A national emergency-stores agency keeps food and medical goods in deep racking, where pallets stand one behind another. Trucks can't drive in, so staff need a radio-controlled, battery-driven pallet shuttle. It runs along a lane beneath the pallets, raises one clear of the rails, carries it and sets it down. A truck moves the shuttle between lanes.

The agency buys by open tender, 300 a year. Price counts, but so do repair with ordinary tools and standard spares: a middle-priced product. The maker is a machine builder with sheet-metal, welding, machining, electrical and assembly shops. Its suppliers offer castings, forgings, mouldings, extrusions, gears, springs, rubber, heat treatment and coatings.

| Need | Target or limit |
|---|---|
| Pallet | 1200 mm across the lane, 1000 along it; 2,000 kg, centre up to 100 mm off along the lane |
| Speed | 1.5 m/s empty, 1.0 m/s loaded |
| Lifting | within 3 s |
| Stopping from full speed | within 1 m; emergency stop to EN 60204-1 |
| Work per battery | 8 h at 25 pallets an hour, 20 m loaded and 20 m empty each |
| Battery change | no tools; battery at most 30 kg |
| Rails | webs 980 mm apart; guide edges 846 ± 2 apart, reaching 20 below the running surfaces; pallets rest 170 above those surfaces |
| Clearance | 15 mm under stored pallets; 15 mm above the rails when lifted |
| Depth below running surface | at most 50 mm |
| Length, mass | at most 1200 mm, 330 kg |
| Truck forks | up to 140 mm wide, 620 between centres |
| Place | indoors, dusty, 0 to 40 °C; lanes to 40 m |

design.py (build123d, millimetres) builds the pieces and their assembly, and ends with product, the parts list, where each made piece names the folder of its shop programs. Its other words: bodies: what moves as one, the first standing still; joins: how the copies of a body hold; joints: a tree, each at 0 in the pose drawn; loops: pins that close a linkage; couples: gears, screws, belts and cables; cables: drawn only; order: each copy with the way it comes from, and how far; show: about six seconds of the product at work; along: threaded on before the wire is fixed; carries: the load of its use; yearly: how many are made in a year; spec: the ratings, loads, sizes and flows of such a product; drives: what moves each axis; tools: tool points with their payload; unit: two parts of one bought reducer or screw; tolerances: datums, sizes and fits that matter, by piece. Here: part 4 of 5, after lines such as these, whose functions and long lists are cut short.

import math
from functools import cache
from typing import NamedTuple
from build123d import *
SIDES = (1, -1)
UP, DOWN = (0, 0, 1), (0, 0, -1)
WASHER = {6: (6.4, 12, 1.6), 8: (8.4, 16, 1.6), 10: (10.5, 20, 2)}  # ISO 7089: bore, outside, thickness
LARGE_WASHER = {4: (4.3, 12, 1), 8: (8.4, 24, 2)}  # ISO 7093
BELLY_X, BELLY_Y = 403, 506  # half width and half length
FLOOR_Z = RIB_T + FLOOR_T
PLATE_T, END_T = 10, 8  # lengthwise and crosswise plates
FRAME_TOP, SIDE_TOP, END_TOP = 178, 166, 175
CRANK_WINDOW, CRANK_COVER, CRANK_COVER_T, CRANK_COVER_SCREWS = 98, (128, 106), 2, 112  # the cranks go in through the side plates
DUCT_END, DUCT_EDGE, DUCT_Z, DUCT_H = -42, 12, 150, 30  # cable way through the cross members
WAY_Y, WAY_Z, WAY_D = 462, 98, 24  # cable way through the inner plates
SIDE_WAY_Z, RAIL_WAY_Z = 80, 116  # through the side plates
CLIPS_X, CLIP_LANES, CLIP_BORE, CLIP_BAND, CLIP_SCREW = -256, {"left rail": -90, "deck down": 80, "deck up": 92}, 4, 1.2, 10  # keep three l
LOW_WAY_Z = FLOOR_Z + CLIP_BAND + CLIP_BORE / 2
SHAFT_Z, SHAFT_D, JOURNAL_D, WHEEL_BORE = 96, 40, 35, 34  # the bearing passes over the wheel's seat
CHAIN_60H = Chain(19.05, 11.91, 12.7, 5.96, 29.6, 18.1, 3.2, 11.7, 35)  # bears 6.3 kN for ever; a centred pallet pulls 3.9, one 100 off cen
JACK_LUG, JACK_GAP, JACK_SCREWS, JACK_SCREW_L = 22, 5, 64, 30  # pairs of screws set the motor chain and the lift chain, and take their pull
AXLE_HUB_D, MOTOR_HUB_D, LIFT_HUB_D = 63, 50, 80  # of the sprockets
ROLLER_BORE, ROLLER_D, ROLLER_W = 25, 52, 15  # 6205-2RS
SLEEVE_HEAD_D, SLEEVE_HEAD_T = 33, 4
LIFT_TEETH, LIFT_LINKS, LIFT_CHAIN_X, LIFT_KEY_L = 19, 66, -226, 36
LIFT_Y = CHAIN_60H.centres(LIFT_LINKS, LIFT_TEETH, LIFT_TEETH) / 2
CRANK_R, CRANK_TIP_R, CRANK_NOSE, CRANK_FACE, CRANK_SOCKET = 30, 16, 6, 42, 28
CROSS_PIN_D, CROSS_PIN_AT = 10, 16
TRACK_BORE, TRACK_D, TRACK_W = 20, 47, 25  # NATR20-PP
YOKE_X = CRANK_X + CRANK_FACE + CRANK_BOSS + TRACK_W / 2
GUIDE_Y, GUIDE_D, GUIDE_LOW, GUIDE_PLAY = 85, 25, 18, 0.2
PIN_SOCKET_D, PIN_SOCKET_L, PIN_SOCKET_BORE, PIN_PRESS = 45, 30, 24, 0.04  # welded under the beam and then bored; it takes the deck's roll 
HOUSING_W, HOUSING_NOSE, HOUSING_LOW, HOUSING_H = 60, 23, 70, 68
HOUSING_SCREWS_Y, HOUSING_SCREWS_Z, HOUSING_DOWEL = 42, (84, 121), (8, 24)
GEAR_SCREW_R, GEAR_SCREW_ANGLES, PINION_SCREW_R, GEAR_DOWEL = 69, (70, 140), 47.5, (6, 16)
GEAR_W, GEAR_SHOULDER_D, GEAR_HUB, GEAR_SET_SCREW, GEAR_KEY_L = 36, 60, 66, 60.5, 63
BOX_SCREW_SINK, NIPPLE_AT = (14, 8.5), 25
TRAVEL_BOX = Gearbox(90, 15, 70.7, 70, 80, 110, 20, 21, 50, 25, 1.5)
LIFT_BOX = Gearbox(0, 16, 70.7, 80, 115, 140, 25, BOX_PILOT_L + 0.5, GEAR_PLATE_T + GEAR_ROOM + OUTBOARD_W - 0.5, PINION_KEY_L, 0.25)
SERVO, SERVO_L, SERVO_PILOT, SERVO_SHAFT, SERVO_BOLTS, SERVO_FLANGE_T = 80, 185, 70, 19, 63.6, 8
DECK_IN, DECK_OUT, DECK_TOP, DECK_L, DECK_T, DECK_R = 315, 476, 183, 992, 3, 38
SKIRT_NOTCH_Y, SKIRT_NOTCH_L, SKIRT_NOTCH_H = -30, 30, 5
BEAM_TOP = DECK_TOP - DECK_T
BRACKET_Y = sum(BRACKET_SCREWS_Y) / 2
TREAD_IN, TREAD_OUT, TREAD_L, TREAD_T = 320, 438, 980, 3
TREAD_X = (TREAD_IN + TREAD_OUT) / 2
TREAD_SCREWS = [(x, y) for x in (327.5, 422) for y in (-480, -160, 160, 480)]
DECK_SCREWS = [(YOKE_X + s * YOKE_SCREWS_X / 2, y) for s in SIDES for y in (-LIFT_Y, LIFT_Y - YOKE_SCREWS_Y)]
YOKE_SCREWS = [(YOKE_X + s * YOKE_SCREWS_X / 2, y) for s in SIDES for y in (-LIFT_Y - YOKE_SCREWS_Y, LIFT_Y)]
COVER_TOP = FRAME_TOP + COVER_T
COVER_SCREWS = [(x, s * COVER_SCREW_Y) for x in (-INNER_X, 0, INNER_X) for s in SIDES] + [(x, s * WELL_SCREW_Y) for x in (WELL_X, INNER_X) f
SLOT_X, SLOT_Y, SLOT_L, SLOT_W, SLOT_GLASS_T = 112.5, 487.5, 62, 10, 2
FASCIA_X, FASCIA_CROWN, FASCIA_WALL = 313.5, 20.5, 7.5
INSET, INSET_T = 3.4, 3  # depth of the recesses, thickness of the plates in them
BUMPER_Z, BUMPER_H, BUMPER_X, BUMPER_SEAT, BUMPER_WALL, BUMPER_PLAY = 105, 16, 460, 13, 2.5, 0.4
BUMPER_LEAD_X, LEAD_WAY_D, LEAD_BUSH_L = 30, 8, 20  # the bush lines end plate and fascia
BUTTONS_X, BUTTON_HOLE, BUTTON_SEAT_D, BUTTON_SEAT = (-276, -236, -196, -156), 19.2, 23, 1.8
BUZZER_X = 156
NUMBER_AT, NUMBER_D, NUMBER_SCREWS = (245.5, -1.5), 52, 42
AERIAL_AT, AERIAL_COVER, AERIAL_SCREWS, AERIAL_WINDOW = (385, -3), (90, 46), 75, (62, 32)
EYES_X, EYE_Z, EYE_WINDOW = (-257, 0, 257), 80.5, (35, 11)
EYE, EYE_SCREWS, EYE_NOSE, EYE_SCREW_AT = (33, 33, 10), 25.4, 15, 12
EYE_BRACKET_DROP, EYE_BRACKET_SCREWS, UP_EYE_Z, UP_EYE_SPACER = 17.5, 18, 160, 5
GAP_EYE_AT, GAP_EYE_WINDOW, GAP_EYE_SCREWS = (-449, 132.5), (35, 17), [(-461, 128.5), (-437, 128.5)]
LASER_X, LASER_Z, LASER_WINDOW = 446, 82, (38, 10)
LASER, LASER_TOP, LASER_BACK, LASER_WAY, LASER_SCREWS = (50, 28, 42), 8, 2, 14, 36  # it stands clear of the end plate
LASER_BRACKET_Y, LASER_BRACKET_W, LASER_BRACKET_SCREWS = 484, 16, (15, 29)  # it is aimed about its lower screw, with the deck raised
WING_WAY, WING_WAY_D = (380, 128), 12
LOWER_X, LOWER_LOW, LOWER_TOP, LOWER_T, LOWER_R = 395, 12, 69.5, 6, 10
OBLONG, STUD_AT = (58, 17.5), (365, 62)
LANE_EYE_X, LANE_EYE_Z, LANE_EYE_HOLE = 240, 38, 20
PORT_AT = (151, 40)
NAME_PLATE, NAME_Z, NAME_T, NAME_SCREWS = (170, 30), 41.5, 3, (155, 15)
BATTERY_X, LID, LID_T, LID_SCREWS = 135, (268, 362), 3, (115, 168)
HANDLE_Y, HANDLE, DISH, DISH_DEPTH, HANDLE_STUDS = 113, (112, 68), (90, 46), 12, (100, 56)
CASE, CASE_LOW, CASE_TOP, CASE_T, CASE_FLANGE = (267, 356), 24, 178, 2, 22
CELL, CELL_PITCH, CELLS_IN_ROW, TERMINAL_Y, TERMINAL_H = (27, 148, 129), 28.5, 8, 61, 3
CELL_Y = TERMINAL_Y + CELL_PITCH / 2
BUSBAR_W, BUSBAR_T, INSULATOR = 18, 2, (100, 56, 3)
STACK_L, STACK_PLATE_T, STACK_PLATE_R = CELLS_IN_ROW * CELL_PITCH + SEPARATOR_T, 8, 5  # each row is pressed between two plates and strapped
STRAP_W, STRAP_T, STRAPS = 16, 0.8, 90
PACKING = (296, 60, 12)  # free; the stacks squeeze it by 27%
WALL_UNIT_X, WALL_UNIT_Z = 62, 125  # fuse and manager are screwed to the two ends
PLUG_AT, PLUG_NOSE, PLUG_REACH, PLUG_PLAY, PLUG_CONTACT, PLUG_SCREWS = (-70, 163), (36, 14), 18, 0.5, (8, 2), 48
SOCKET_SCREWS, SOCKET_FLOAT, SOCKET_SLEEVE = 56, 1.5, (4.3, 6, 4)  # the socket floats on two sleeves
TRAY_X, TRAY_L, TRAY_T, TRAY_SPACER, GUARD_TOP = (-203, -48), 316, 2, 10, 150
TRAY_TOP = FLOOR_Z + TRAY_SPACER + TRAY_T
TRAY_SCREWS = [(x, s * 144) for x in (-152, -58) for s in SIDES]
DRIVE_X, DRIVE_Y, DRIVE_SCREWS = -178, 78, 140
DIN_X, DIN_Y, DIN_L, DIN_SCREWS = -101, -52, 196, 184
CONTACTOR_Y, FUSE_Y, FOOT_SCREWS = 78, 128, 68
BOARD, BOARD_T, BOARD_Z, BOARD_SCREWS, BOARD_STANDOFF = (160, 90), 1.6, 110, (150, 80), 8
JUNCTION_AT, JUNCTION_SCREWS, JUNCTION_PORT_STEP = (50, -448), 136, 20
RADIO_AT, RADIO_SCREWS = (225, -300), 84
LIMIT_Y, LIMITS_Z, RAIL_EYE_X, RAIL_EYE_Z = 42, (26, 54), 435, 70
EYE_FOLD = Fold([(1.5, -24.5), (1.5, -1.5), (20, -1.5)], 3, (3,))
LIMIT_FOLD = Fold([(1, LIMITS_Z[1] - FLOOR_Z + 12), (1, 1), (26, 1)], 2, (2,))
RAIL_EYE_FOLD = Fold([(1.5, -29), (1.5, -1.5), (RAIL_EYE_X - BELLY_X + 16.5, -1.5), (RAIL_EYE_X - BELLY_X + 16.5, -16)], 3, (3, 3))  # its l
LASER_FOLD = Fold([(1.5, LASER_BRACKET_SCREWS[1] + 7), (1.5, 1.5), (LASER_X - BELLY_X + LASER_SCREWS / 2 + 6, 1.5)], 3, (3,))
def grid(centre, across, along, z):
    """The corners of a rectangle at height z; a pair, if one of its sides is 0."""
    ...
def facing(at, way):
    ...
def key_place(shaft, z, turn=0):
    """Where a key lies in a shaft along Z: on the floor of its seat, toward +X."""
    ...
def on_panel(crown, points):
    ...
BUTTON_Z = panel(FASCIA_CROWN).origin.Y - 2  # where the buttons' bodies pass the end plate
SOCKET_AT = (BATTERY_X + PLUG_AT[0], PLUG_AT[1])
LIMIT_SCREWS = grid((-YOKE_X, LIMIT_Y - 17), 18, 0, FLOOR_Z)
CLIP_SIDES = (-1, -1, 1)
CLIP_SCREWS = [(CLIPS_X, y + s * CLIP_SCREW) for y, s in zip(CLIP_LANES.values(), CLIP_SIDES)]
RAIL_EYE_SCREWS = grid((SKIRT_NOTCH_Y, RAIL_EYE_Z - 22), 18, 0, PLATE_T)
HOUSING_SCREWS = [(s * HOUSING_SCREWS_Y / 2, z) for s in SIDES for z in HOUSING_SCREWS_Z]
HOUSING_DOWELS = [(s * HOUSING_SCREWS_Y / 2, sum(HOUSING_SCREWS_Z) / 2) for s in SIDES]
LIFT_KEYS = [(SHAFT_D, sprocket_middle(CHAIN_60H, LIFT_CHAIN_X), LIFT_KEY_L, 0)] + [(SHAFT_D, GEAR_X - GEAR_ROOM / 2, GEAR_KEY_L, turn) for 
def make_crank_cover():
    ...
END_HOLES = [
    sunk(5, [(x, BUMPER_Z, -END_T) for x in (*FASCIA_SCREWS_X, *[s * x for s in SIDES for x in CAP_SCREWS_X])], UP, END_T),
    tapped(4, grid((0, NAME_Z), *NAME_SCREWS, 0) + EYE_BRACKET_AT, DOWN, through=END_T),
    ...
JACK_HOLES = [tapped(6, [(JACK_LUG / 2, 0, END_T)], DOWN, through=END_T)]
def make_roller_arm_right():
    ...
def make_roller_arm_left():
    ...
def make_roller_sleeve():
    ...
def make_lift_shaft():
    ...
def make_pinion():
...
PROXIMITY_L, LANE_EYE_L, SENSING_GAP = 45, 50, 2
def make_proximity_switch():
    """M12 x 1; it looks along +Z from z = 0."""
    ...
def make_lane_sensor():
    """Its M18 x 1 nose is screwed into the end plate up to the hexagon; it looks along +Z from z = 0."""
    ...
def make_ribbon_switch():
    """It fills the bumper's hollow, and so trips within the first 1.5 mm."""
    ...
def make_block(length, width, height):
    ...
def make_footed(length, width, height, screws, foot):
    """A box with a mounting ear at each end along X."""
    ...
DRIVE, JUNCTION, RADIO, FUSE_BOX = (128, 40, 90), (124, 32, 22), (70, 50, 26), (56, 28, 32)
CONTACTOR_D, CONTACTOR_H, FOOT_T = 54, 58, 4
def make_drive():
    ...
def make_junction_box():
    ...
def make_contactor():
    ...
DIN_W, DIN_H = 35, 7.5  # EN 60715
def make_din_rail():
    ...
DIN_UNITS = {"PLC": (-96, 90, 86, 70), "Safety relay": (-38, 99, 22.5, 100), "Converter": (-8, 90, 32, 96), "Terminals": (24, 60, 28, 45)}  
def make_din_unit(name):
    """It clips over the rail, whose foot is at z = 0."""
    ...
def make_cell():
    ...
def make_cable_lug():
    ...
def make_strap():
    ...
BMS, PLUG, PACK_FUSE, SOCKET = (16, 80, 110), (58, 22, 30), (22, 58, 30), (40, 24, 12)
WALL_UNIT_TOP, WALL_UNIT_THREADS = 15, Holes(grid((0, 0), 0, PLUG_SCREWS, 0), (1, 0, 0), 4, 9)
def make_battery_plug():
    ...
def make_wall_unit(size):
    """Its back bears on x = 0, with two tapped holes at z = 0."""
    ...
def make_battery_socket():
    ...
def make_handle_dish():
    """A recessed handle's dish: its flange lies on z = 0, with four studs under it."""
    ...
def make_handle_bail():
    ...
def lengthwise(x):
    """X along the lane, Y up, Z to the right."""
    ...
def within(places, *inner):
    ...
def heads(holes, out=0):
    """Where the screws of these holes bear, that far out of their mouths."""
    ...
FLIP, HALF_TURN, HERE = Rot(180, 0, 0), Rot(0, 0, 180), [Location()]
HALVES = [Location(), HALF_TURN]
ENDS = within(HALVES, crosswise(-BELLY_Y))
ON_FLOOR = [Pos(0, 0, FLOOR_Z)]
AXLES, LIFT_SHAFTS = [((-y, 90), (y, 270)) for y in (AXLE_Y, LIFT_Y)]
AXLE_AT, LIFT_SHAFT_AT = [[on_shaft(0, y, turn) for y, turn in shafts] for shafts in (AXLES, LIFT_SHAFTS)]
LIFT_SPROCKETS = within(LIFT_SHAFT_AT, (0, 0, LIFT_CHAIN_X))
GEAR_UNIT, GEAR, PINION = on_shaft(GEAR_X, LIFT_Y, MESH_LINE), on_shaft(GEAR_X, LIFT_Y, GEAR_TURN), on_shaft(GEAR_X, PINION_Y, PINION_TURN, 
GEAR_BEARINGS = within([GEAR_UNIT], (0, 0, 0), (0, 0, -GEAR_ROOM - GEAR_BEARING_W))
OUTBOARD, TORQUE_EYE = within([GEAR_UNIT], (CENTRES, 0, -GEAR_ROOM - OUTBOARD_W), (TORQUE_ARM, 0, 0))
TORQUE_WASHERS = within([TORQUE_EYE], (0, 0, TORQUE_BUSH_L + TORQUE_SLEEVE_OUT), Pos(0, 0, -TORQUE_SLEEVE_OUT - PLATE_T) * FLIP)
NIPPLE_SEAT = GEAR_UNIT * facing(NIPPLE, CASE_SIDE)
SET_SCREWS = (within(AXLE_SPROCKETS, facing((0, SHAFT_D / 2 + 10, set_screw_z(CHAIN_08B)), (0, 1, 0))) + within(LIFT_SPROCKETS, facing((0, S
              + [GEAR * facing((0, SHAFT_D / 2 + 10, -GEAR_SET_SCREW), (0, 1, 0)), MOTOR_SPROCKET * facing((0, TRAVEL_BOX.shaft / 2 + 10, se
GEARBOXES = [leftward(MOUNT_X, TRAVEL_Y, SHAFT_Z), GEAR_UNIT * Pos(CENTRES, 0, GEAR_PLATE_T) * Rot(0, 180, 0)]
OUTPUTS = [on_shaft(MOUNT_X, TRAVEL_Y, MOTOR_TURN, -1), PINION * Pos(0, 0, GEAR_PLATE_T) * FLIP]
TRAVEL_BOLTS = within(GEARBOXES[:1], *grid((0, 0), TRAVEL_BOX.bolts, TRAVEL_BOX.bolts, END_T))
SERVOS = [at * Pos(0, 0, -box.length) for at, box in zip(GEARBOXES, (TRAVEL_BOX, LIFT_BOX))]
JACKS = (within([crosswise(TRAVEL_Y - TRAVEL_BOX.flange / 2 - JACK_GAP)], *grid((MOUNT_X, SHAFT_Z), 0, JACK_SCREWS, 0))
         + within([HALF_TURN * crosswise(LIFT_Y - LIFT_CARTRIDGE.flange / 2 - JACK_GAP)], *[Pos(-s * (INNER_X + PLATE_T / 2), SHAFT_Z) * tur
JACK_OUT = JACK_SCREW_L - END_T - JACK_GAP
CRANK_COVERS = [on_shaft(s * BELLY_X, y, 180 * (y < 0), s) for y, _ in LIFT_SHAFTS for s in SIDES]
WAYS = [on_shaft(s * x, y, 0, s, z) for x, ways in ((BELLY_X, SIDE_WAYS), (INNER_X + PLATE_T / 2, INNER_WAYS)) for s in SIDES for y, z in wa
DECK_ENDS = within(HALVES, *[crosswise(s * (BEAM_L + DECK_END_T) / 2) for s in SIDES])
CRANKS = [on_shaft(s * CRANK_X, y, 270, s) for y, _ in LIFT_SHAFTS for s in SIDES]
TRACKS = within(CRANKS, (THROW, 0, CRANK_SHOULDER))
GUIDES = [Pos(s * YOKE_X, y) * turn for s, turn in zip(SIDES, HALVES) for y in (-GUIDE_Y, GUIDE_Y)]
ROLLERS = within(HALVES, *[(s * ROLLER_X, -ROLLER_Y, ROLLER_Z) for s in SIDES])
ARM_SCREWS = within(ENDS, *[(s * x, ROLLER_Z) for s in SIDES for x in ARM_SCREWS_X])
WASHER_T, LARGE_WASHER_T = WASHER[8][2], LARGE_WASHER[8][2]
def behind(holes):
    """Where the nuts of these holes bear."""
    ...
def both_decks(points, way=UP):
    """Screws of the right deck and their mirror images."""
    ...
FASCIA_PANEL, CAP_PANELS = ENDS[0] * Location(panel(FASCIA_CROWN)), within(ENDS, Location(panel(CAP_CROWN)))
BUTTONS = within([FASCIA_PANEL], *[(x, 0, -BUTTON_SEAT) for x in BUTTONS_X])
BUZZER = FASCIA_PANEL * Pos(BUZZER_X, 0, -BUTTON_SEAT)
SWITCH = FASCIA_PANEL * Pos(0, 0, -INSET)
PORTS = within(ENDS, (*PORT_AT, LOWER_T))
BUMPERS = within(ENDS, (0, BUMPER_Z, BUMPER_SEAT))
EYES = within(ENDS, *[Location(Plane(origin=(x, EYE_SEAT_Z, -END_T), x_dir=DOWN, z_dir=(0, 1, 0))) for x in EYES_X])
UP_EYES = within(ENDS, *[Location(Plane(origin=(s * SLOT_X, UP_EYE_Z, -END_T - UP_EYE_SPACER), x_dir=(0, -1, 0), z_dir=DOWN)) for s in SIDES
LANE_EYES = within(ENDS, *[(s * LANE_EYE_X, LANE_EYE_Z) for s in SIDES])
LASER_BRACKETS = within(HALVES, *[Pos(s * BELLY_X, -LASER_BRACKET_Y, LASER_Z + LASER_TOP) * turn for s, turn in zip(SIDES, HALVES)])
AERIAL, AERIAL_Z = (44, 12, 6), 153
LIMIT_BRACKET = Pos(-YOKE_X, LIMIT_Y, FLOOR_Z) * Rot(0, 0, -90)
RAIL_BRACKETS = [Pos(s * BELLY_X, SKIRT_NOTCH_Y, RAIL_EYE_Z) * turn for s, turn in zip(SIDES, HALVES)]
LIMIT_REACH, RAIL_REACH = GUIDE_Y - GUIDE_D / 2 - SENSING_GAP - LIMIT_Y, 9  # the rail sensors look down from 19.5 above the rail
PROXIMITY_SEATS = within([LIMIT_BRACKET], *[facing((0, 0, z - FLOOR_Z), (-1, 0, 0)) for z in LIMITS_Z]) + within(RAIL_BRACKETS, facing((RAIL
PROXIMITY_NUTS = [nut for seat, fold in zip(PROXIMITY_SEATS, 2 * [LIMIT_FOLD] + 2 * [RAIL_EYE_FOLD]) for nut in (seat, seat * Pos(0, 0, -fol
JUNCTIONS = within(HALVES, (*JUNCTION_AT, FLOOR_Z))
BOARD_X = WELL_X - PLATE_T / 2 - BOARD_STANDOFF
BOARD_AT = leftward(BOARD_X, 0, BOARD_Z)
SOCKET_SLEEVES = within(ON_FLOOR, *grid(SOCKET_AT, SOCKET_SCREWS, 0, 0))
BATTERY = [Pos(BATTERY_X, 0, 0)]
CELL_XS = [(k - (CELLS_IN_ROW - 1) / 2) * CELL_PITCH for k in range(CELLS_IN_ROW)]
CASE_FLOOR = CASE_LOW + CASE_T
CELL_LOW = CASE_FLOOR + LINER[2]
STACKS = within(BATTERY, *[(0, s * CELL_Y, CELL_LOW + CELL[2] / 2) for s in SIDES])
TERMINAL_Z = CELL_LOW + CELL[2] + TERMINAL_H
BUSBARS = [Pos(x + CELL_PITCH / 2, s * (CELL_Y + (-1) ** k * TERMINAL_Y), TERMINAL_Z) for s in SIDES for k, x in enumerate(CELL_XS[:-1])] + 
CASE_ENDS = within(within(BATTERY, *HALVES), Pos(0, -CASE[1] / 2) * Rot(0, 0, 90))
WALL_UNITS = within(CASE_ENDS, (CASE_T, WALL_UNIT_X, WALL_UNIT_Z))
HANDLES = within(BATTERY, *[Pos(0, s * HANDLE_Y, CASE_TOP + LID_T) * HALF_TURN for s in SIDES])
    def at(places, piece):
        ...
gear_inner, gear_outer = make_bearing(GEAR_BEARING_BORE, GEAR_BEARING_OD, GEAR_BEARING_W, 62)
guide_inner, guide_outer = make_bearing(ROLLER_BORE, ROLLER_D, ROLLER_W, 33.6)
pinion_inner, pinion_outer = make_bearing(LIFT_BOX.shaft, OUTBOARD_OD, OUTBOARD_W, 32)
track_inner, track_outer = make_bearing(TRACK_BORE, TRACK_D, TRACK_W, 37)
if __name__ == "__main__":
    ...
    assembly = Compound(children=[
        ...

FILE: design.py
        OUTPUTS[0] * make_gearbox_output(TRAVEL_BOX),  # Travel gearbox output-1
        GEARBOXES[0] * make_gearbox_input(TRAVEL_BOX),  # Travel gearbox input-1
        *at(TRAVEL_BOLTS, make_ring(*WASHER[6])),  # Travel box washer
        *at(within(TRAVEL_BOLTS, (0, 0, WASHER_T)), make_hex_screw(6, 20)),  # Travel box screw
        *at(within(JACKS, *heads(JACK_HOLES[0], JACK_OUT)), make_hex_screw(6, JACK_SCREW_L)),  # Jack screw
        *at(within(JACKS, *heads(JACK_HOLES[0])), make_nut(6)),  # Jack nut
        GEARBOXES[1] * make_gearbox_case(LIFT_BOX, 8),  # Lift gearbox-1
        OUTPUTS[1] * make_gearbox_output(LIFT_BOX),  # Lift gearbox output-1
        GEARBOXES[1] * make_gearbox_input(LIFT_BOX),  # Lift gearbox input-1
        *at(within([GEAR_UNIT], *[Pos(x, y, BOX_SCREW_SINK[1]) * FLIP for x, y, _ in BOX_SCREW_AT]), make_cap_screw(8, 20)),  # Lift box screw
        GEAR_UNIT * make_gear_plate(),  # Gear plate-1
        GEAR_UNIT * make_gear_case(),  # Gear case-1
        *at(within([GEAR_UNIT], *behind(GEAR_CASE_HOLES[0])), make_cap_screw(6, 65)),  # Gear case screw
        *at(within(within([GEAR_UNIT], *GEAR_DOWEL_AT), (0, 0, -GEAR_DOWEL[1] / 2)), make_dowel(*GEAR_DOWEL)),  # Gear case dowel
        NIPPLE_SEAT * make_grease_nipple(),  # Grease nipple-1
        *at(GEAR_BEARINGS, gear_outer),  # Gear bearing outer ring
        *at(GEAR_BEARINGS, gear_inner),  # Gear bearing inner ring
        TORQUE_EYE * make_torque_bush(),  # Torque bush-1
        *at(TORQUE_WASHERS, make_ring(*WASHER[10])),  # Torque washer
        TORQUE_WASHERS[0] * Pos(0, 0, WASHER[10][2]) * make_hex_screw(10, 60),  # Torque bolt-1
        TORQUE_WASHERS[1] * Pos(0, 0, WASHER[10][2]) * make_lock_nut(10),  # Torque nut-1
        *at(SERVOS, make_servo_case()),  # Motor
        *at(SERVOS, make_servo_rotor()),  # Rotor
        *at(within(SERVOS, key_place(SERVO_SHAFT, SERVO_KEY_AT)), make_key(SERVO_SHAFT, SERVO_KEY_L)),  # Rotor key

        *at(within(SERVOS, *[Pos(*p) * FLIP for p in grid((0, 0), SERVO_BOLTS, SERVO_BOLTS, -SERVO_FLANGE_T)]), make_cap_screw(5, 20)),  # Motor screw
        OUTPUTS[1] * key_place(LIFT_BOX.shaft, box_key_z(LIFT_BOX)) * make_key(LIFT_BOX.shaft, LIFT_BOX.key),  # Pinion key-1
        PINION * make_pinion(),  # Pinion-1
        OUTBOARD * pinion_outer,  # Pinion bearing outer ring-1
        OUTBOARD * pinion_inner,  # Pinion bearing inner ring-1
        OUTBOARD * FLIP * make_ring(8.4, 30, 1.5),  # Pinion washer-1
        OUTBOARD * FLIP * Pos(0, 0, 1.5) * make_button_screw(8, 16),  # Pinion screw-1
        *at(LIFT_SHAFT_AT, make_lift_shaft()),  # Lift shaft
        *at(within(LIFT_SHAFT_AT, key_place(*LIFT_KEYS[0][:2])), make_key(SHAFT_D, LIFT_KEY_L)),  # Lift key
        *at([LIFT_SHAFT_AT[1] * key_place(shaft, z, turn) for shaft, z, _, turn in LIFT_KEYS[1:]], make_key(SHAFT_D, GEAR_KEY_L)),  # Gear key
        GEAR * make_lift_gear(),  # Lift gear-1
        *at(LIFT_SPROCKETS, make_sprocket(CHAIN_60H, LIFT_TEETH, SHAFT_D, LIFT_HUB_D)),  # Lift sprocket
        *at(SET_SCREWS, make_set_screw()),  # Set screw
        lengthwise(LIFT_CHAIN_X) * Pos(-LIFT_Y, SHAFT_Z) * make_chain(CHAIN_60H, LIFT_LINKS, LIFT_TEETH, LIFT_TEETH),  # Lift chain-1
        *at(CRANKS, make_crank()),  # Crank
        *at(within(CRANKS, Location(Plane(origin=(-CRANK_R, 0, CROSS_PIN_AT), x_dir=UP, z_dir=(-1, 0, 0)))), make_cross_pin()),  # Cross pin
        *at(TRACKS, track_inner),  # Track roller inner ring
        *at(TRACKS, track_outer),  # Track roller outer ring
        *at(within(TRACKS, (0, 0, TRACK_W)), make_ring(*LARGE_WASHER[8])),  # Crank washer
        *at(within(TRACKS, (0, 0, TRACK_W + LARGE_WASHER_T)), make_button_screw(8, 16)),  # Crank screw
        *at(CRANK_COVERS, make_crank_cover()),  # Crank cover
        *at(within(CRANK_COVERS, *grid((0, 0), CRANK_COVER_SCREWS, 0, CRANK_COVER_T)), make_button_screw(4, 8)),  # Crank cover screw
        *at([lengthwise(s * YOKE_X) * Pos(y, 0) for s in SIDES for y, _ in LIFT_SHAFTS], make_yoke()),  # Yoke
        *at(within(GUIDES, (0, 0, HOUSING_LOW)), make_guide_housing()),  # Guide housing
        *at(within(GUIDES, (0, 0, HOUSING_LOW + HOUSING_H), Pos(0, 0, HOUSING_LOW) * FLIP), make_bush()),  # Guide bush
        *at(within(GUIDES, *[facing((BELLY_X - YOKE_X, y, z), (1, 0, 0)) for y, z in HOUSING_SCREWS]), make_cap_screw(8, 25)),  # Housing screw
        *at(within(GUIDES, *[facing((BELLY_X - YOKE_X, y, z), (-1, 0, 0)) for y, z in HOUSING_DOWELS]), make_dowel(*HOUSING_DOWEL)),  # Housing dowel
        *at(within(GUIDES, (0, 0, YOKE_TOP - PIN_SOCKET_L)), make_pin_socket()),  # Pin socket
        *at(within(GUIDES, (0, 0, GUIDE_LOW)), make_guide_pin()),  # Guide pin
        *at(within(GUIDES, (0, 0, BEAM_TOP)), make_sunk_screw(8, 25)),  # Guide pin screw
        make_beam_right(),  # Right beam-1
        make_beam_left(),  # Left beam-1
        *at(HALVES, make_skirt_rail()),  # Skirt rail
        *at(within(HALVES, *[(0, s * BRACKET_Y) for s in SIDES]), make_skirt_bracket()),  # Skirt bracket
        *at(DECK_ENDS, make_deck_end()),  # Deck end
        *at(both_decks([(x, y, BEAM_TOP) for x, y in YOKE_SCREWS]), make_sunk_screw(8, 25)),  # Yoke screw
        make_deck_cover_right(),  # Right deck cover-1
        make_deck_cover_left(),  # Left deck cover-1
        *at(both_decks([(x, y, DECK_TOP) for x, y in DECK_SCREWS]), make_button_screw(8, 25)),  # Deck screw
        *at(both_decks(SKIRT_SCREWS, (1, 0, 0)), make_sunk_screw(4, 8)),  # Skirt screw
        Pos(TREAD_X, 0, DECK_TOP) * make_tread_right(),  # Right tread-1
        Pos(-TREAD_X, 0, DECK_TOP) * make_tread_left(),  # Left tread-1
        *at(both_decks([(x, y, DECK_TOP + TREAD_T) for x, y in TREAD_SCREWS]), make_sunk_screw(4, 6)),  # Tread screw
        *at(ROLLERS[::2], make_roller_arm_right()),  # Right roller arm
        *at(ROLLERS[1::2], make_roller_arm_left()),  # Left roller arm
        *at(within(ROLLERS, (0, 0, -ROLLER_W / 2)), guide_inner),  # Guide roller inner ring
        *at(within(ROLLERS, (0, 0, -ROLLER_W / 2)), guide_outer),  # Guide roller outer ring
        *at(within(ROLLERS, (0, 0, -ROLLER_W / 2)), make_roller_sleeve()),  # Roller sleeve
        *at(within(ROLLERS, Pos(0, 0, -ROLLER_W / 2 - SLEEVE_HEAD_T) * FLIP), make_sunk_screw(10, 35)),  # Roller screw
        *at(ARM_SCREWS, make_ring(*WASHER[8])),  # Arm washer
        *at(within(ARM_SCREWS, (0, 0, WASHER_T)), make_cap_screw(8, 25)),  # Arm screw
        make_top_cover(),  # Top cover-1
        *at(within(HERE, *grid((0, 0), 2 * SLOT_X, 2 * SLOT_Y, FRAME_TOP - SLOT_GLASS_T)), make_slot_glass()),  # Slot glass
        *at([Pos(x, y, COVER_TOP) for x, y in COVER_SCREWS], make_button_screw(5, 12)),  # Cover screw
        ENDS[0] * make_front_fascia(),  # Front fascia-1
        ENDS[1] * make_rear_fascia(),  # Rear fascia-1
        *at(ENDS, make_window_cap()),  # Window cap
        *at(ENDS, make_aerial_cap()),  # Aerial cap
        *at(within(ENDS, *heads(END_HOLES[0])), make_sunk_screw(5, 16)),  # Fascia screw
        *at(within(CAP_PANELS, (*AERIAL_AT, -INSET)), make_aerial_cover()),  # Aerial cover
        SWITCH * make_switch_plate(),  # Switch plate-1
        FASCIA_PANEL * Pos(*NUMBER_AT, -INSET) * make_number_plate(),  # Number plate-1
        *at(within(within([FASCIA_PANEL], *SWITCH_SCREW_AT, *NUMBER_SCREW_AT) + within(CAP_PANELS, *AERIAL_SCREW_AT), (0, 0, INSET_T)), make_sunk_screw(3, 8)),  # Inset screw
        *at(BUMPERS, make_bumper()),  # Bumper
        *at(within(BUMPERS, *within(HALVES, (BUMPER_X, 0))), make_bumper_plug()),  # Bumper plug
        *at(BUMPERS, make_ribbon_switch()),  # Ribbon switch
        *at(within(ENDS, Pos(BUMPER_LEAD_X, BUMPER_Z, -END_T) * FLIP), make_cable_bush(LEAD_WAY_D, 5, LEAD_BUSH_L)),  # Lead bush
        *at(within(ENDS, *[Pos(s * WING_WAY[0], WING_WAY[1], -END_T) * FLIP for s in SIDES]), make_cable_bush(WING_WAY_D, 9, END_T)),  # Wing bush
        *at(WAYS, make_cable_bush(WAY_D, 20, PLATE_T)),  # Cable bush
        *at([Pos(CLIPS_X, y, FLOOR_Z) * Rot(0, 0, 90 * s) for y, s in zip(CLIP_LANES.values(), CLIP_SIDES)], make_cable_clip()),  # Cable clip
        *at([Pos(x, y, FLOOR_Z + 2 * CLIP_BAND) for x, y in CLIP_SCREWS], make_button_screw(4, 6)),  # Clip screw
        *at(ENDS, make_lower_plate()),  # Lower plate
        *at(within(ENDS, *[Pos(s * STUD_AT[0], STUD_AT[1]) * FLIP for s in SIDES]), make_weld_stud()),  # Weld stud
        *at(within(ENDS, *[Pos(s * STUD_AT[0], STUD_AT[1], -END_T) * FLIP for s in SIDES]), make_lock_nut(6)),  # Stud nut
        *at(within(ENDS, (0, NAME_Z, LOWER_T)), make_name_plate()),  # Name plate
        *at(within(ENDS, *heads(LOWER_HOLES[0], NAME_T)), make_sunk_screw(4, 16)),  # Name plate screw
        *at(BUTTONS, make_button_body()),  # Button body
        *at(BUTTONS, make_button_face()),  # Button face
        *at(within(BUTTONS, Pos(0, 0, BUTTON_SEAT - FASCIA_WALL) * FLIP) + within(PORTS, Pos(0, 0, -LOWER_T) * FLIP) + within([BUZZER], Pos(0, 0, BUTTON_SEAT - FASCIA_WALL) * FLIP), make_nut(19, 22, 3)),  # Panel nut
        SWITCH * make_switch_body(),  # Power switch-1
        SWITCH * make_switch_rocker(),  # Power rocker-1
        BUZZER * make_buzzer(),  # Buzzer-1
        *at(PORTS, make_stop_body()),  # Stop button body
        *at(PORTS, make_stop_head()),  # Stop button head
        *at(EYES, make_eye_bracket()),  # Photocell bracket
        *at(within(EYES, *[facing((EYE_FOLD.t, s * EYE_BRACKET_SCREWS / 2, -EYE_BRACKET_DROP), (1, 0, 0)) for s in SIDES]), make_button_screw(4, 10)),  # Bracket screw
        *at(EYES + UP_EYES, make_photocell()),  # Photocell
        *at(within(EYES, *heads(EYE_BRACKET_HOLES[0], EYE[2])), make_cap_screw(3, 14)),  # Photocell screw
        *at(within(UP_EYES, (EYE_SCREW_AT, 0, -UP_EYE_SPACER)), make_eye_spacer()),  # Photocell spacer
        *at(within(UP_EYES, *heads(EYE_BRACKET_HOLES[0], EYE[2])), make_cap_screw(3, 20)),  # Spacer screw
        *at(LASER_BRACKETS, make_laser_bracket()),  # Laser bracket
        *at(within(LASER_BRACKETS, *[facing((LASER_FOLD.t, 0, z), (1, 0, 0)) for z in LASER_BRACKET_SCREWS]), make_button_screw(4, 10)),  # Laser bracket screw
        *at(within(ENDS, *[(s * LASER_X, LASER_Z, -END_T - LASER_BACK) for s in SIDES]), make_laser()),  # Laser
        *at(within(LASER_BRACKETS, *heads(LASER_BRACKET_HOLES[0], LASER[1])), make_cap_screw(3, 35)),  # Laser screw
        *at(within(ENDS, GAP_EYE_AT), make_gap_sensor()),  # Gap sensor
        *at(within(ENDS, *[(x, y, GAP_EYE_H) for x, y in GAP_EYE_SCREWS]), make_button_screw(3, 16)),  # Gap sensor screw
        *at(LANE_EYES, make_lane_sensor()),  # Lane sensor
        ENDS[0] * Pos(AERIAL_AT[0], AERIAL_Z) * make_block(*AERIAL),  # Aerial-1
        LIMIT_BRACKET * make_limit_bracket(),  # Limit bracket-1
        *at(RAIL_BRACKETS, make_rail_bracket()),  # Rail sensor bracket
        *at([Pos(x, y, z + LIMIT_FOLD.t) for x, y, z in LIMIT_SCREWS], make_button_screw(4, 6)),  # Limit bracket screw
        *at([facing((s * (BELLY_X + RAIL_EYE_FOLD.t), y, z), (s, 0, 0)) for s in SIDES for y, z, _ in RAIL_EYE_SCREWS], make_button_screw(4, 8)),  # Rail bracket screw
        *at(within(PROXIMITY_SEATS[:2], (0, 0, LIMIT_REACH)), make_proximity_switch()),  # Proximity switch
        *at(within(PROXIMITY_SEATS[2:], (0, 0, RAIL_REACH)), make_proximity_switch()),  # Rail sensor
        *at(PROXIMITY_NUTS, make_nut(12, 17, 4)),  # Proximity nut
        *at(JUNCTIONS, make_junction_box()),  # Junction box
        Pos(*RADIO_AT, FLOOR_Z) * make_footed(*RADIO, RADIO_SCREWS, FOOT_T),  # Radio-1
        Pos(*SOCKET_AT, FLOOR_Z) * make_battery_socket(),  # Battery socket-1
        *at(SOCKET_SLEEVES, make_ring(*SOCKET_SLEEVE)),  # Socket sleeve
        *at(within(SOCKET_SLEEVES, (0, 0, SOCKET_SLEEVE[2])), make_ring(*LARGE_WASHER[4])),  # Socket washer
        *at(within(SOCKET_SLEEVES, (0, 0, SOCKET_SLEEVE[2] + LARGE_WASHER[4][2])), make_button_screw(4, 10)),  # Socket screw
        *at(within(within(JUNCTIONS, *grid((0, 0), JUNCTION_SCREWS, 0, 0)) + within(ON_FLOOR, *grid(RADIO_AT, RADIO_SCREWS, 0, 0)), (0, 0, FOOT_T)), make_button_screw(4, 8)),  # Floor screw
        BOARD_AT * make_interface_board(),  # Interface board-1
        *at(within([BOARD_AT], *grid((0, 0), *BOARD_SCREWS, -BOARD_STANDOFF)), make_standoff()),  # Standoff
        *at(within([BOARD_AT], *grid((0, 0), *BOARD_SCREWS, BOARD_T)), make_button_screw(3, 6)),  # Board screw
        make_tray(),  # Tray-1
        *at(behind(TRAY_NUTS), make_clinch_nut()),  # Tray nut
        *at(within(ON_FLOOR, *TRAY_SCREWS), make_ring(4.3, 8, TRAY_SPACER)),  # Tray spacer
        *at([Pos(x, y, TRAY_TOP) for x, y in TRAY_SCREWS], make_button_screw(4, 16)),  # Tray screw
        *at([Pos(DRIVE_X, y, TRAY_TOP) * Rot(0, 0, -90) for y in (-DRIVE_Y, DRIVE_Y)], make_drive()),  # Servo drive
        Pos(DIN_X, CONTACTOR_Y, TRAY_TOP) * make_contactor(),  # Contactor-1
        Pos(DIN_X, FUSE_Y, TRAY_TOP) * make_footed(*FUSE_BOX, FOOT_SCREWS, FOOT_T),  # Fuse box-1
        *at(within(within(HERE, *DRIVE_SCREW_AT, *FOOT_SCREW_AT), (0, 0, FOOT_T)), make_button_screw(4, 8)),  # Unit screw
        Pos(DIN_X, DIN_Y, TRAY_TOP) * make_din_rail(),  # Mounting rail-1
        *at(within(within(HERE, *DIN_SCREW_AT), (0, 0, 1)), make_button_screw(4, 6)),  # Mounting rail screw
        Pos(DIN_X, DIN_UNITS["PLC"][0], TRAY_TOP) * make_din_unit("PLC"),  # PLC-1
        Pos(DIN_X, DIN_UNITS["Safety relay"][0], TRAY_TOP) * make_din_unit("Safety relay"),  # Safety relay-1
        Pos(DIN_X, DIN_UNITS["Converter"][0], TRAY_TOP) * make_din_unit("Converter"),  # Converter-1
        Pos(DIN_X, DIN_UNITS["Terminals"][0], TRAY_TOP) * make_din_unit("Terminals"),  # Terminals-1
        BATTERY[0] * make_battery_case(),  # Battery case-1
        *at(CASE_ENDS, make_battery_end()),  # Battery end
        *at(within(CASE_ENDS, *behind(CASE_NUTS)), make_clinch_nut()),  # Case nut
        BATTERY[0] * Pos(0, 0, CASE_FLOOR) * make_liner(),  # Liner-1
        *at(within(STACKS, *[(x, 0, -CELL[2] / 2) for x in CELL_XS]), make_cell()),  # Cell
        *at(within(STACKS, *[lengthwise(k * CELL_PITCH - STACK_L / 2) for k in range(CELLS_IN_ROW + 1)]), make_separator()),  # Separator
        *at(within(within(STACKS, *HALVES), (STACK_L / 2, 0)), make_stack_plate()),  # Stack plate
        *at(within(STACKS, *[(0, 0, s * STRAPS / 2) for s in SIDES]), make_strap()),  # Strap
        *at(within(within(BATTERY, *HALVES), lengthwise(CASE_END_W / 2 - PACKING[2]) * Pos(0, CELL_LOW + CELL[2] / 2)), make_cell_packing()),  # Cell packing
        *at(within(BATTERY, *BUSBARS), make_busbar()),  # Busbar
        *at(within(within(BATTERY, (CELL_XS[0], 0, TERMINAL_Z)), *within(HALVES, (0, CELL_Y - TERMINAL_Y))), make_cable_lug()),  # Cable lug
        *at(within(BATTERY, *[p for s in SIDES for x in CELL_XS for p in grid((x, s * CELL_Y), 0, 2 * TERMINAL_Y, TERMINAL_Z + BUSBAR_T)]), make_button_screw(6, 8)),  # Terminal screw
        WALL_UNITS[0] * make_wall_unit(BMS),  # Battery manager-1
        WALL_UNITS[1] * make_wall_unit(PACK_FUSE),  # Pack fuse-1
        BATTERY[0] * Pos(*PLUG_AT, CASE_FLOOR) * make_battery_plug(),  # Battery plug-1
        *at(within(BATTERY, *[Pos(*p) * FLIP for p in PLUG_SCREW_AT]) + within(CASE_ENDS, *heads(WALL_UNIT_HOLES)), make_button_screw(4, 10)),  # Plug screw
        BATTERY[0] * Pos(0, 0, CASE_TOP) * make_battery_lid(),  # Battery lid-1
        *at(HANDLES, make_handle_dish()),  # Handle dish
        *at(HANDLES, make_handle_bail()),  # Handle bail
        *at(within(HANDLES, Pos(0, 0, -DISH_DEPTH) * FLIP), make_insulator()),  # Insulator
        *at(within(HANDLES, *[Pos(*p) * FLIP for p in grid((0, 0), *HANDLE_STUDS, -LID_T)]), make_lock_nut(4)),  # Handle nut
        *at(within(BATTERY, *[(x, y, CASE_TOP + LID_T) for x, y in LID_SCREW_AT]), make_button_screw(4, 8)),  # Lid screw
    ])


# ---- Wiring
# 51.2 V, 80 A: cells > pack fuse (100 A) > plug and socket > fuse box (80 A) > contactor > terminals > both servo drives (75 A peak, one at a time), on 10 mm2; back through the battery manager.
# 51.2 V, 5 A: fuse box (5 A) > terminals > power switch > converter; and terminals > the board's relay and 47 ohm > terminals, which charges the drives for 1 s before the contactor closes.
# 24 V, 5 A: converter > interface board, which fuses PLC and radio, safety relay, the drives' logic, each junction box and the four small sensors.
# 24 V safe, 3 A: safety relay > board > precharge relay and both brakes (0.8 A each), switched by the PLC through the board's MOSFETs; the contactor's coil has an output of its own.
# Each motor takes its power and encoder cable from its own drive; the PLC commands the drives, and reads junction boxes and battery manager, over CAN.
# Each ribbon switch and each stop button has its own two-channel lead to the safety relay. A trip is a stop of category 1: RUN falls and the drives brake with their peak torque,
# from 1.0 m/s and loaded in 1.2 s and 0.6 m; after 1.5 s both STO channels, the brakes and the contactor drop. The relay resets only if the contactor's mirror contact has closed.
# A pressed bumper bars only travel toward it: after a reset from the hand set the shuttle backs off, and may lower its load. The drives tell the relay which way they turn.
# Travel and lift run only while both rail sensors see a rail; otherwise they creep while a button on the shuttle or the hand set is held.
# The battery manager counts the charge, which the hand set shows; at 20% the shuttle ends its move, sets its pallet down and comes back. The battery is lifted out and charged through its plug.
# Grommet strip lines the oblong windows, and ties gather the runs into looms; neither is drawn
BEND = 3.6  # bend radius, in cable diameters
LEAD, POWER = 3.5, 6
SOCKET_ROW, ENTRY_ROW = BOARD_Z + 33, BOARD_Z - 41  # heights of the board's upright sockets and of those that open downward
SOCKET_X, ENTRY_X = BOARD_X - BOARD_T, BOARD_X - 6
UPPER_SOCKETS = {"travel brake": -64, "safety relay": -42, "drives": -20, "converter": -4, "contactor": 38, "lift brake": 62}
LOWER_SOCKETS = {"front trunk": -55, "right rail": SKIRT_NOTCH_Y, "left rail": -10, "deck down": 10, "deck up": 28, "battery": 43, "rear trunk": 60}
PLC_SOCKET, PRECHARGE_SOCKET = (-62, BOARD_Z - 3), (15, BOARD_Z - 3)
DUCT_X, WINDOW_X, UNDER_MOTORS, BRAKE_Z = {"power": -82, "encoder": -68, "brake": -56}, -50, FLOOR_Z + 5, 161
DRIVE_PORT_X, DRIVE_TOP = DRIVE_X - 4, TRAY_TOP + DRIVE[2] + 8
UNIT_TOP = {name: TRAY_TOP + DIN_H - 3 + unit[3] for name, unit in DIN_UNITS.items()}
UNIT_STEP = {name: top - 12 for name, top in UNIT_TOP.items()}
STUD_TOP, FUSE_TOP = TRAY_TOP + CONTACTOR_H + 10, TRAY_TOP + FUSE_BOX[2]
PORT_TOP = FLOOR_Z + JUNCTION[2] + 10
NEAR_ROW, FAR_ROW = (-JUNCTION_AT[1] - BELLY_Y + s * 8 for s in SIDES)
WAY_DEPTH = WAY_Y - BELLY_Y


def cable(d, *corners, finish="black rubber", frame=Location()):
    """Straight runs between corners, which are rounded."""
    points = [(frame * Pos(*p)).position for p in corners]
    ways = [(b - a).normalized() for a, b in zip(points, points[1:])]
    through = [(points[0], ways[0])]
    for corner, before, after in zip(points[1:], ways, ways[1:]):
        setback = BEND * d * math.tan(math.radians(before.get_angle(after)) / 2)
        through += [(corner - before * setback, before), (corner + after * setback, after)]
    through.append((points[-1], ways[-1]))
    return {"d": d, "finish": finish, "through": [["frame", [round(v, 2) for v in p], [round(v, 4) for v in way]] for p, way in through]}

def end_leads(end, buzzer):
    """From the sensors of one end to the ports of its junction box."""
    def lead(port, row, height, *corners):
        x = JUNCTION_AT[0] + (port - 2.5) * JUNCTION_PORT_STEP
        return cable(LEAD, *corners, (x, height, row), (x, PORT_TOP, row), frame=end)

    eye_back, up_eye_back = EYE_NOSE - EYE[0] - END_T, -END_T - UP_EYE_SPACER - EYE[2] / 2
    leads = [lead(0, NEAR_ROW, EYE_Z, (0, EYE_Z, eye_back)),
             lead(2, NEAR_ROW, 102, (GAP_EYE_AT[0] + 17, WING_WAY[1], 3.5), (2 - WING_WAY[0], WING_WAY[1], 3.5), (2 - WING_WAY[0], WING_WAY[1], NEAR_ROW), (2 - WING_WAY[0], 102, NEAR_ROW))]
    if buzzer:
        leads.append(lead(5, NEAR_ROW, 70, *on_panel(FASCIA_CROWN, [(BUZZER_X, 0, -BUTTON_SEAT - BUZZER_L)]), (BUZZER_X, BUTTON_LEAD_Z, -34), (BUZZER_X, 70, -34)))
    for s, (laser, lane, eye, up_eye) in zip(SIDES, ((4, 5, 4, 3), (1, 0, 1, 2))):
        leads += [lead(laser, NEAR_ROW, 94, (s * (LASER_X - LASER[0] / 2), SIDE_WAY_Z, WAY_DEPTH), (s * 375, SIDE_WAY_Z, WAY_DEPTH), (s * 320, 94, NEAR_ROW)),
                  lead(lane, FAR_ROW, 66, (s * LANE_EYE_X, LANE_EYE_Z, -LANE_EYE_L), (s * LANE_EYE_X, LANE_EYE_Z, FAR_ROW), (s * LANE_EYE_X, 66, FAR_ROW)),
                  lead(eye, FAR_ROW, EYE_Z, (s * EYES_X[2], EYE_Z, eye_back), (s * EYES_X[2], EYE_Z, FAR_ROW)),
                  lead(up_eye, FAR_ROW, 114, (s * SLOT_X, UP_EYE_Z + EYE_NOSE - EYE[0], up_eye_back), (s * SLOT_X, 114, up_eye_back), (s * SLOT_X, 114, FAR_ROW))]
    return leads


def stop_lead(s, x, y, z, pole, *corners):
    """From the corners under the motor at x, across at y, and through the member's window at z to the safety relay; s is -1 at the front."""
    middle, length, _, _ = DIN_UNITS["Safety relay"]
    return cable(LEAD, *corners, (x, s * 360, UNDER_MOTORS), (x, s * y, UNDER_MOTORS), (WINDOW_X, s * y, z), (WINDOW_X, s * 135, z), (-38, s * 100, z), (-38, middle + pole, z), (DIN_X + length / 2, middle + pole, z))


def ribbon_lead(s):
    corners = [(BUMPER_LEAD_X, *p) for p in ((BUMPER_Z, BUMPER_SEAT + BUMPER_WALL), (BUMPER_Z, -28), (54, -28), (54, -106))]
    return stop_lead(s, 66, 216, 54, s * 6, *[(ENDS[s > 0] * Pos(*p)).position for p in corners], (66, s * 400, 30))


def trunk(s, socket):
    y = LOWER_SOCKETS[socket]
    return cable(7, (0, -s * (JUNCTION_AT[1] + JUNCTION[1] / 2), 20), (0, s * 415, 20), (45, s * 370, UNDER_MOTORS), (45, s * 228, UNDER_MOTORS), (WINDOW_X, s * 228, 42), (WINDOW_X, s * 135, 42),
                 (ENTRY_X, s * 105, 42), (ENTRY_X, y, 42), (ENTRY_X, y, ENTRY_ROW))


def axis_cables(s, servo, brake):
    """Power, encoder and brake cable of one motor and the supply of its drive; s is -1 for travel, 1 for lift."""
    def on_servo(across, up, from_back):
        return (servo * Pos(s * across, up, from_back - SERVO_L)).position

    (power, encoder), high, rise = SERVO_PLUGS, SERVO / 2 + 6, (BRAKE_Z - servo.position.Z) / Plane(servo).y_dir.Z
    return [cable(9, on_servo(11, high, power), on_servo(60, high, power), (DUCT_X["power"], s * 245, 153), (DUCT_X["power"], s * 120, 153), (DRIVE_PORT_X, s * 120, 153), (DRIVE_PORT_X, s * 120, DRIVE_TOP),
                  finish="orange rubber"),
            cable(6, on_servo(11, high, encoder), on_servo(80, high, encoder), (DUCT_X["encoder"], s * 225, DUCT_Z), (DUCT_X["encoder"], s * 90, DUCT_Z), (DRIVE_PORT_X, s * 90, DUCT_Z), (DRIVE_PORT_X, s * 90, DRIVE_TOP),
                  finish="green rubber"),
            cable(4, on_servo(0, SERVO / 2, 44), on_servo(0, rise, 44), (DUCT_X["brake"], s * 260, BRAKE_Z), (DUCT_X["brake"], s * 140, BRAKE_Z), (-52, brake, SOCKET_ROW), (SOCKET_X, brake, SOCKET_ROW)),
            cable(POWER, (DIN_X - 7, 24 + s * 7, UNIT_TOP["Terminals"]), (DIN_X - 7, 24 + s * 7, 162), (DRIVE_PORT_X, s * 50, 162), (DRIVE_PORT_X, s * 50, DRIVE_TOP), finish="red rubber"),
            cable(POWER, (DIN_X - 23, 24 + s * 7, UNIT_STEP["Terminals"]), (DIN_X - 23, 24 + s * 7, 152), (DRIVE_PORT_X, s * 39, 152), (DRIVE_PORT_X, s * 39, DRIVE_TOP))]


def floor_lead(socket, *corners):
    y = LOWER_SOCKETS[socket]
    return cable(LEAD, *corners, (ENTRY_X, y, LOW_WAY_Z), (ENTRY_X, y, ENTRY_ROW))


def rail_lead(socket, s, *corners):
    x, top = s * RAIL_EYE_X, RAIL_EYE_Z - RAIL_EYE_FOLD.t - RAIL_REACH + PROXIMITY_L
    return floor_lead(socket, (x, SKIRT_NOTCH_Y, top), (x, SKIRT_NOTCH_Y, RAIL_WAY_Z), (s * 375, SKIRT_NOTCH_Y, RAIL_WAY_Z), (s * 375, SKIRT_NOTCH_Y, LOW_WAY_Z), *corners)


def limit_lead(socket, z, x, y):
    lane = CLIP_LANES[socket]
    return floor_lead(socket, (-YOKE_X, LIMIT_Y + LIMIT_REACH - PROXIMITY_L, z), (-YOKE_X, y, z), (x, y, z), (x, 50, LOW_WAY_Z), (x, lane, LOW_WAY_Z), (-200, lane, LOW_WAY_Z))


def to_board(socket, d, x, y, z):
    lane = UPPER_SOCKETS[socket]
    return cable(d, (x, y, z), (x, y, SOCKET_ROW), (SOCKET_X, lane, SOCKET_ROW))


BUTTON_BACK, BUTTON_LEAD_Z = -BELLY_Y + 21, BUTTON_Z - 2
LUG_Y, LUG_Z, PLUG_TOP = CELL_Y - TERMINAL_Y + 18, TERMINAL_Z + BUSBAR_T / 2, CASE_FLOOR + PLUG[2]
PLUS_Y, MINUS_Y, DATA_Y, OVER_CELLS = PLUG_AT[1] - 3, PLUG_AT[1] + 7, PLUG_AT[1] - 5, 166
BMS_Y, WALL_TOP, BESIDE_CELLS = CASE_T + BMS[0] / 2 - CASE[1] / 2, WALL_UNIT_Z + WALL_UNIT_TOP, CASE_END_W / 2 - 4
CABLES = [
    cable(POWER, (CELL_XS[0], LUG_Y, LUG_Z), (CELL_XS[0], 55, 164), (-120, 95, OVER_CELLS), (-120, PLUS_Y, OVER_CELLS), (50, PLUS_Y, OVER_CELLS), (50, PLUS_Y, WALL_TOP), finish="red rubber", frame=BATTERY[0]),
    cable(POWER, (50, PLUS_Y, WALL_TOP - PACK_FUSE[2]), (50, PLUS_Y, 85), (-85, PLUS_Y, 85), (-85, PLUS_Y, PLUG_TOP), finish="red rubber", frame=BATTERY[0]),
    cable(POWER, (CELL_XS[0], -LUG_Y, LUG_Z), (CELL_XS[0], -55, 164), (-120, -95, OVER_CELLS), (-120, BMS_Y, OVER_CELLS), (-70, BMS_Y, OVER_CELLS), (-70, BMS_Y, WALL_TOP), frame=BATTERY[0]),
    cable(POWER, (-40, BMS_Y, WALL_TOP), (-40, BMS_Y, OVER_CELLS), (120, BMS_Y, OVER_CELLS), (120, MINUS_Y, OVER_CELLS), (120, MINUS_Y, 96), (-55, MINUS_Y, 96), (-55, MINUS_Y, PLUG_TOP), frame=BATTERY[0]),
    cable(LEAD, (-55, BMS_Y, WALL_TOP), (-55, BMS_Y, OVER_CELLS), (-CELL_PITCH, -148, 168), (-CELL_PITCH, -CELL_Y - TERMINAL_Y, TERMINAL_Z + BUSBAR_T),
          finish="white rubber", frame=BATTERY[0]),  # thermistor and balancing loom; it runs on to every busbar
    cable(LEAD, (BMS[1] / 2 - WALL_UNIT_X, BMS_Y, 125), (10, BMS_Y, 125), (60, BMS_Y, 150), (BESIDE_CELLS, BMS_Y, 150), (BESIDE_CELLS, DATA_Y, 150), (BESIDE_CELLS, DATA_Y, 75), (-70, DATA_Y, 75), (-70, DATA_Y, PLUG_TOP),
          finish="violet rubber", frame=BATTERY[0]),
    floor_lead("battery", (SOCKET_AT[0], SOCKET_AT[1] - SOCKET[1] / 2, 15), (SOCKET_AT[0], 135, LOW_WAY_Z), (ENTRY_X, 135, LOW_WAY_Z)),
    cable(POWER, (SOCKET_AT[0] - SOCKET[0] / 2, 155, 17.5), (-38, 155, 17.5), (-38, 155, 80), (DIN_X + 15, FUSE_Y, 80), (DIN_X + 15, FUSE_Y, FUSE_TOP), finish="red rubber"),
    cable(POWER, (SOCKET_AT[0] - SOCKET[0] / 2, 171, 17.5), (-38, 171, 17.5), (-38, 171, 104), (-62, 120, 104), (-62, 70, 104), (DIN_X + 24, 24, 100), (DIN_X + 24, 24, UNIT_STEP["Terminals"])),
    cable(POWER, (DIN_X - 13, FUSE_Y, FUSE_TOP), (DIN_X - 13, FUSE_Y, 113), (DIN_X - 13, CONTACTOR_Y, 113), (DIN_X - 13, CONTACTOR_Y, STUD_TOP), finish="red rubber"),
    cable(POWER, (DIN_X + 13, CONTACTOR_Y, STUD_TOP), (DIN_X + 13, CONTACTOR_Y, 113), (DIN_X + 12, 31, 113), (DIN_X + 12, 31, UNIT_TOP["Terminals"]), finish="red rubber"),
    cable(LEAD, (DIN_X, 120, FUSE_TOP), (DIN_X, 120, 100), (DIN_X + 4, 24, 100), (DIN_X + 4, 24, UNIT_TOP["Terminals"]), finish="red rubber"),
    cable(LEAD, (DIN_X - 30, 26, 45), (DIN_X - 43, 26, 45), (DIN_X - 43, 8, 45)),
    cable(5, (DIN_X + 12, PRECHARGE_SOCKET[0], UNIT_TOP["Terminals"]), (DIN_X + 12, *PRECHARGE_SOCKET), (SOCKET_X, *PRECHARGE_SOCKET), finish="red rubber"),
    cable(5, (DIN_X - 38, -8, UNIT_STEP["Converter"]), (DIN_X - 38, -8, 132), (-134, -55, 132), (-123, -150, 144), (-123, -425, 144), (0, -425, 144), (0, -460, 144), (0, -BELLY_Y + 8, 145.5)),  # power switch
    to_board("converter", 4, DIN_X + 38, -8, UNIT_STEP["Converter"]),
    to_board("safety relay", 6, DIN_X + 43, -38, UNIT_STEP["Safety relay"]),
    cable(6, (DIN_X + 38, PLC_SOCKET[0], UNIT_STEP["PLC"]), (DIN_X + 38, *PLC_SOCKET), (SOCKET_X, *PLC_SOCKET)),
    cable(LEAD, (DIN_X + CONTACTOR_D / 2, CONTACTOR_Y, 70), (-52, CONTACTOR_Y, 70), (-52, UPPER_SOCKETS["contactor"], 110), (-52, UPPER_SOCKETS["contactor"], SOCKET_ROW), (SOCKET_X, UPPER_SOCKETS["contactor"], SOCKET_ROW)),
    cable(LEAD, (DIN_X - 38, -72, UNIT_STEP["PLC"]), (DIN_X - 38, -72, 133), (DRIVE_PORT_X, -72, 133), (DRIVE_PORT_X, -72, DRIVE_TOP), finish="violet rubber"),
    cable(5, (SOCKET_X, UPPER_SOCKETS["drives"], SOCKET_ROW), (-60, UPPER_SOCKETS["drives"], SOCKET_ROW), (DRIVE_PORT_X, -61, SOCKET_ROW), (DRIVE_PORT_X, -61, DRIVE_TOP), finish="yellow rubber"),  # logic supply, STO, RUN
    cable(5, (DRIVE_PORT_X, -28, DRIVE_TOP), (DRIVE_PORT_X, -28, 138), (DRIVE_PORT_X, 28, 138), (DRIVE_PORT_X, 28, DRIVE_TOP), finish="violet rubber"),  # the same and CAN, on to the lift's drive
    *axis_cables(-1, SERVOS[0], UPPER_SOCKETS["travel brake"]),
    *axis_cables(1, SERVOS[1], UPPER_SOCKETS["lift brake"]),
    trunk(-1, "front trunk"), trunk(1, "rear trunk"),
    *end_leads(ENDS[0], True), *end_leads(ENDS[1], False),
    ribbon_lead(-1), ribbon_lead(1),
    stop_lead(-1, 76, 206, 62, -6, (PORT_AT[0], STOP_L - LOWER_T - BELLY_Y, PORT_AT[1]), (PORT_AT[0], -410, PORT_AT[1]), (76, -410, 36)),
    stop_lead(1, 76, 206, 62, 0, (-PORT_AT[0], BELLY_Y + LOWER_T - STOP_L, PORT_AT[1]), (-PORT_AT[0], 456, PORT_AT[1]), (-PORT_AT[0], 425, 72), (-100, 425, 72), (-30, 416, 45), (76, 410, 36)),
    *[cable(3, (x + 4.75, BUTTON_BACK - 3, BUTTON_LEAD_Z), (x + 4.75, BUTTON_BACK + 14, BUTTON_LEAD_Z), (beside - 4.75, BUTTON_BACK + 14, BUTTON_LEAD_Z), (beside - 4.75, BUTTON_BACK - 3, BUTTON_LEAD_Z))
      for x, beside in zip(BUTTONS_X, BUTTONS_X[1:])],
    cable(6, (BUTTONS_X[3] + 4.75, BUTTON_BACK - 3, BUTTON_LEAD_Z), (BUTTONS_X[3] + 4.75, -460, BUTTON_LEAD_Z), (-112, -425, 159), (-112, -162, 159), (-112, -162, 70), (-112, -139, 70)),
    cable(4, (205, RADIO_AT[1] + RADIO[1] / 2, 20), (205, -250, 20), (120, -250, 32), (-88, -250, 32), (-88, -210, 60), (-88, -139, 60)),
    cable(3, (WING_WAY[0], AERIAL_Z - AERIAL[1] / 2, 3), (WING_WAY[0], WING_WAY[1] - 3, 3), (WING_WAY[0], WING_WAY[1] - 3, -38), (WING_WAY[0], 102, -38), (205, 102, -38), (205, 20, -38),
          (205, 20, -RADIO_AT[1] + RADIO[1] / 2 - BELLY_Y), frame=ENDS[0]),
    rail_lead("right rail", 1),
    rail_lead("left rail", -1, *[(x, CLIP_LANES["left rail"], LOW_WAY_Z) for x in (-320, -200)]),
    limit_lead("deck down", LIMITS_Z[0], -320, 10),
    limit_lead("deck up", LIMITS_Z[1], -336, -8),
]


# ---- Product

STEEL, ALLOY, STAINLESS = "mild steel S235", "alloy steel 42CrMo4", "stainless steel 304"
BLACK, RED, SILVER, DARK = "black paint", "#b5151b paint", "aluminium", "blackened steel"
MADE = {
    (STEEL, BLACK): ["Floor", "Fork rib", "Side plate", "Inner plate", "End plate", "Cross member", "Short member", "Well wall", "Web", "Cover lug", "Travel mount", "Jack lug", "Lift mount",
                     "Skirt rail", "Skirt bracket", "Deck end"],
    ("structural steel S355", BLACK): ["Right beam", "Left beam", "Pin socket"],
    ("structural steel S355", DARK): ["Gear plate"],
    ("steel C45", DARK): ["Cartridge", "Lift cartridge", "Wheel hub", "End washer", "Right roller arm", "Left roller arm", "Roller sleeve"],
    ("free-cutting steel 11SMnPb30", DARK): ["Shoe post", "Battery pin"],
    (ALLOY, "steel"): ["Axle", "Lift shaft"],
    ("case-hardening steel 16MnCr5", "steel"): ["Pinion", "Lift gear"],
    (ALLOY, DARK): ["Crank", "Yoke"],
    ("hardened shaft steel", "steel"): ["Guide pin"],
    ("aluminium 6061-T6", SILVER): ["Guide housing", "Gear case", "Window cap", "Aerial cap"],
    ("aluminium 6061-T6", "#8a8c90 paint"): ["Hub cap"],
    ("aluminium 6063-T6", RED): ["Front fascia", "Rear fascia"],
    ("aluminium 6063-T6", SILVER): ["Stack plate"],
    ("aluminium 5052-H32", SILVER): ["Right tread", "Left tread", "Switch plate", "Name plate", "Photocell spacer", "Lower plate", "Battery lid"],
    (STAINLESS, "stainless steel"): ["Right deck cover", "Left deck cover"],
    ("steel DC01", RED): ["Top cover"],
    ("steel DC01", BLACK): ["Battery case", "Battery end", "Crank cover"],
    ("galvanised steel DX51D", "zinc steel"): ["Tray", "Photocell bracket", "Limit bracket", "Rail sensor bracket", "Laser bracket"],
    ("copper", "copper"): ["Busbar"],
    ("cast polyurethane", "#d9ab6c plastic"): ["Tyre"],
    ("rubber EPDM", "#ecd65c rubber"): ["Bumper", "Bumper plug"],
    ("rubber NBR", "black rubber"): ["Fork pad", "Seat pad"],
    ("silicone", "#a8402e rubber"): ["Insulator"],
    ("foam", "dark grey foam"): ["Cell packing"],
    ("acetal (POM)", "#e2e4e6 plastic"): ["Chain slide", "Lift slide", "Chain shoe", "Well pad", "Aerial cover", "Number plate"],
    ("PC V0", "black plastic"): ["Separator", "Liner"],
    ("acrylic", "#2a0c0e plastic"): ["Slot glass"],
    ("FR4", "green plastic"): ["Interface board"],
}
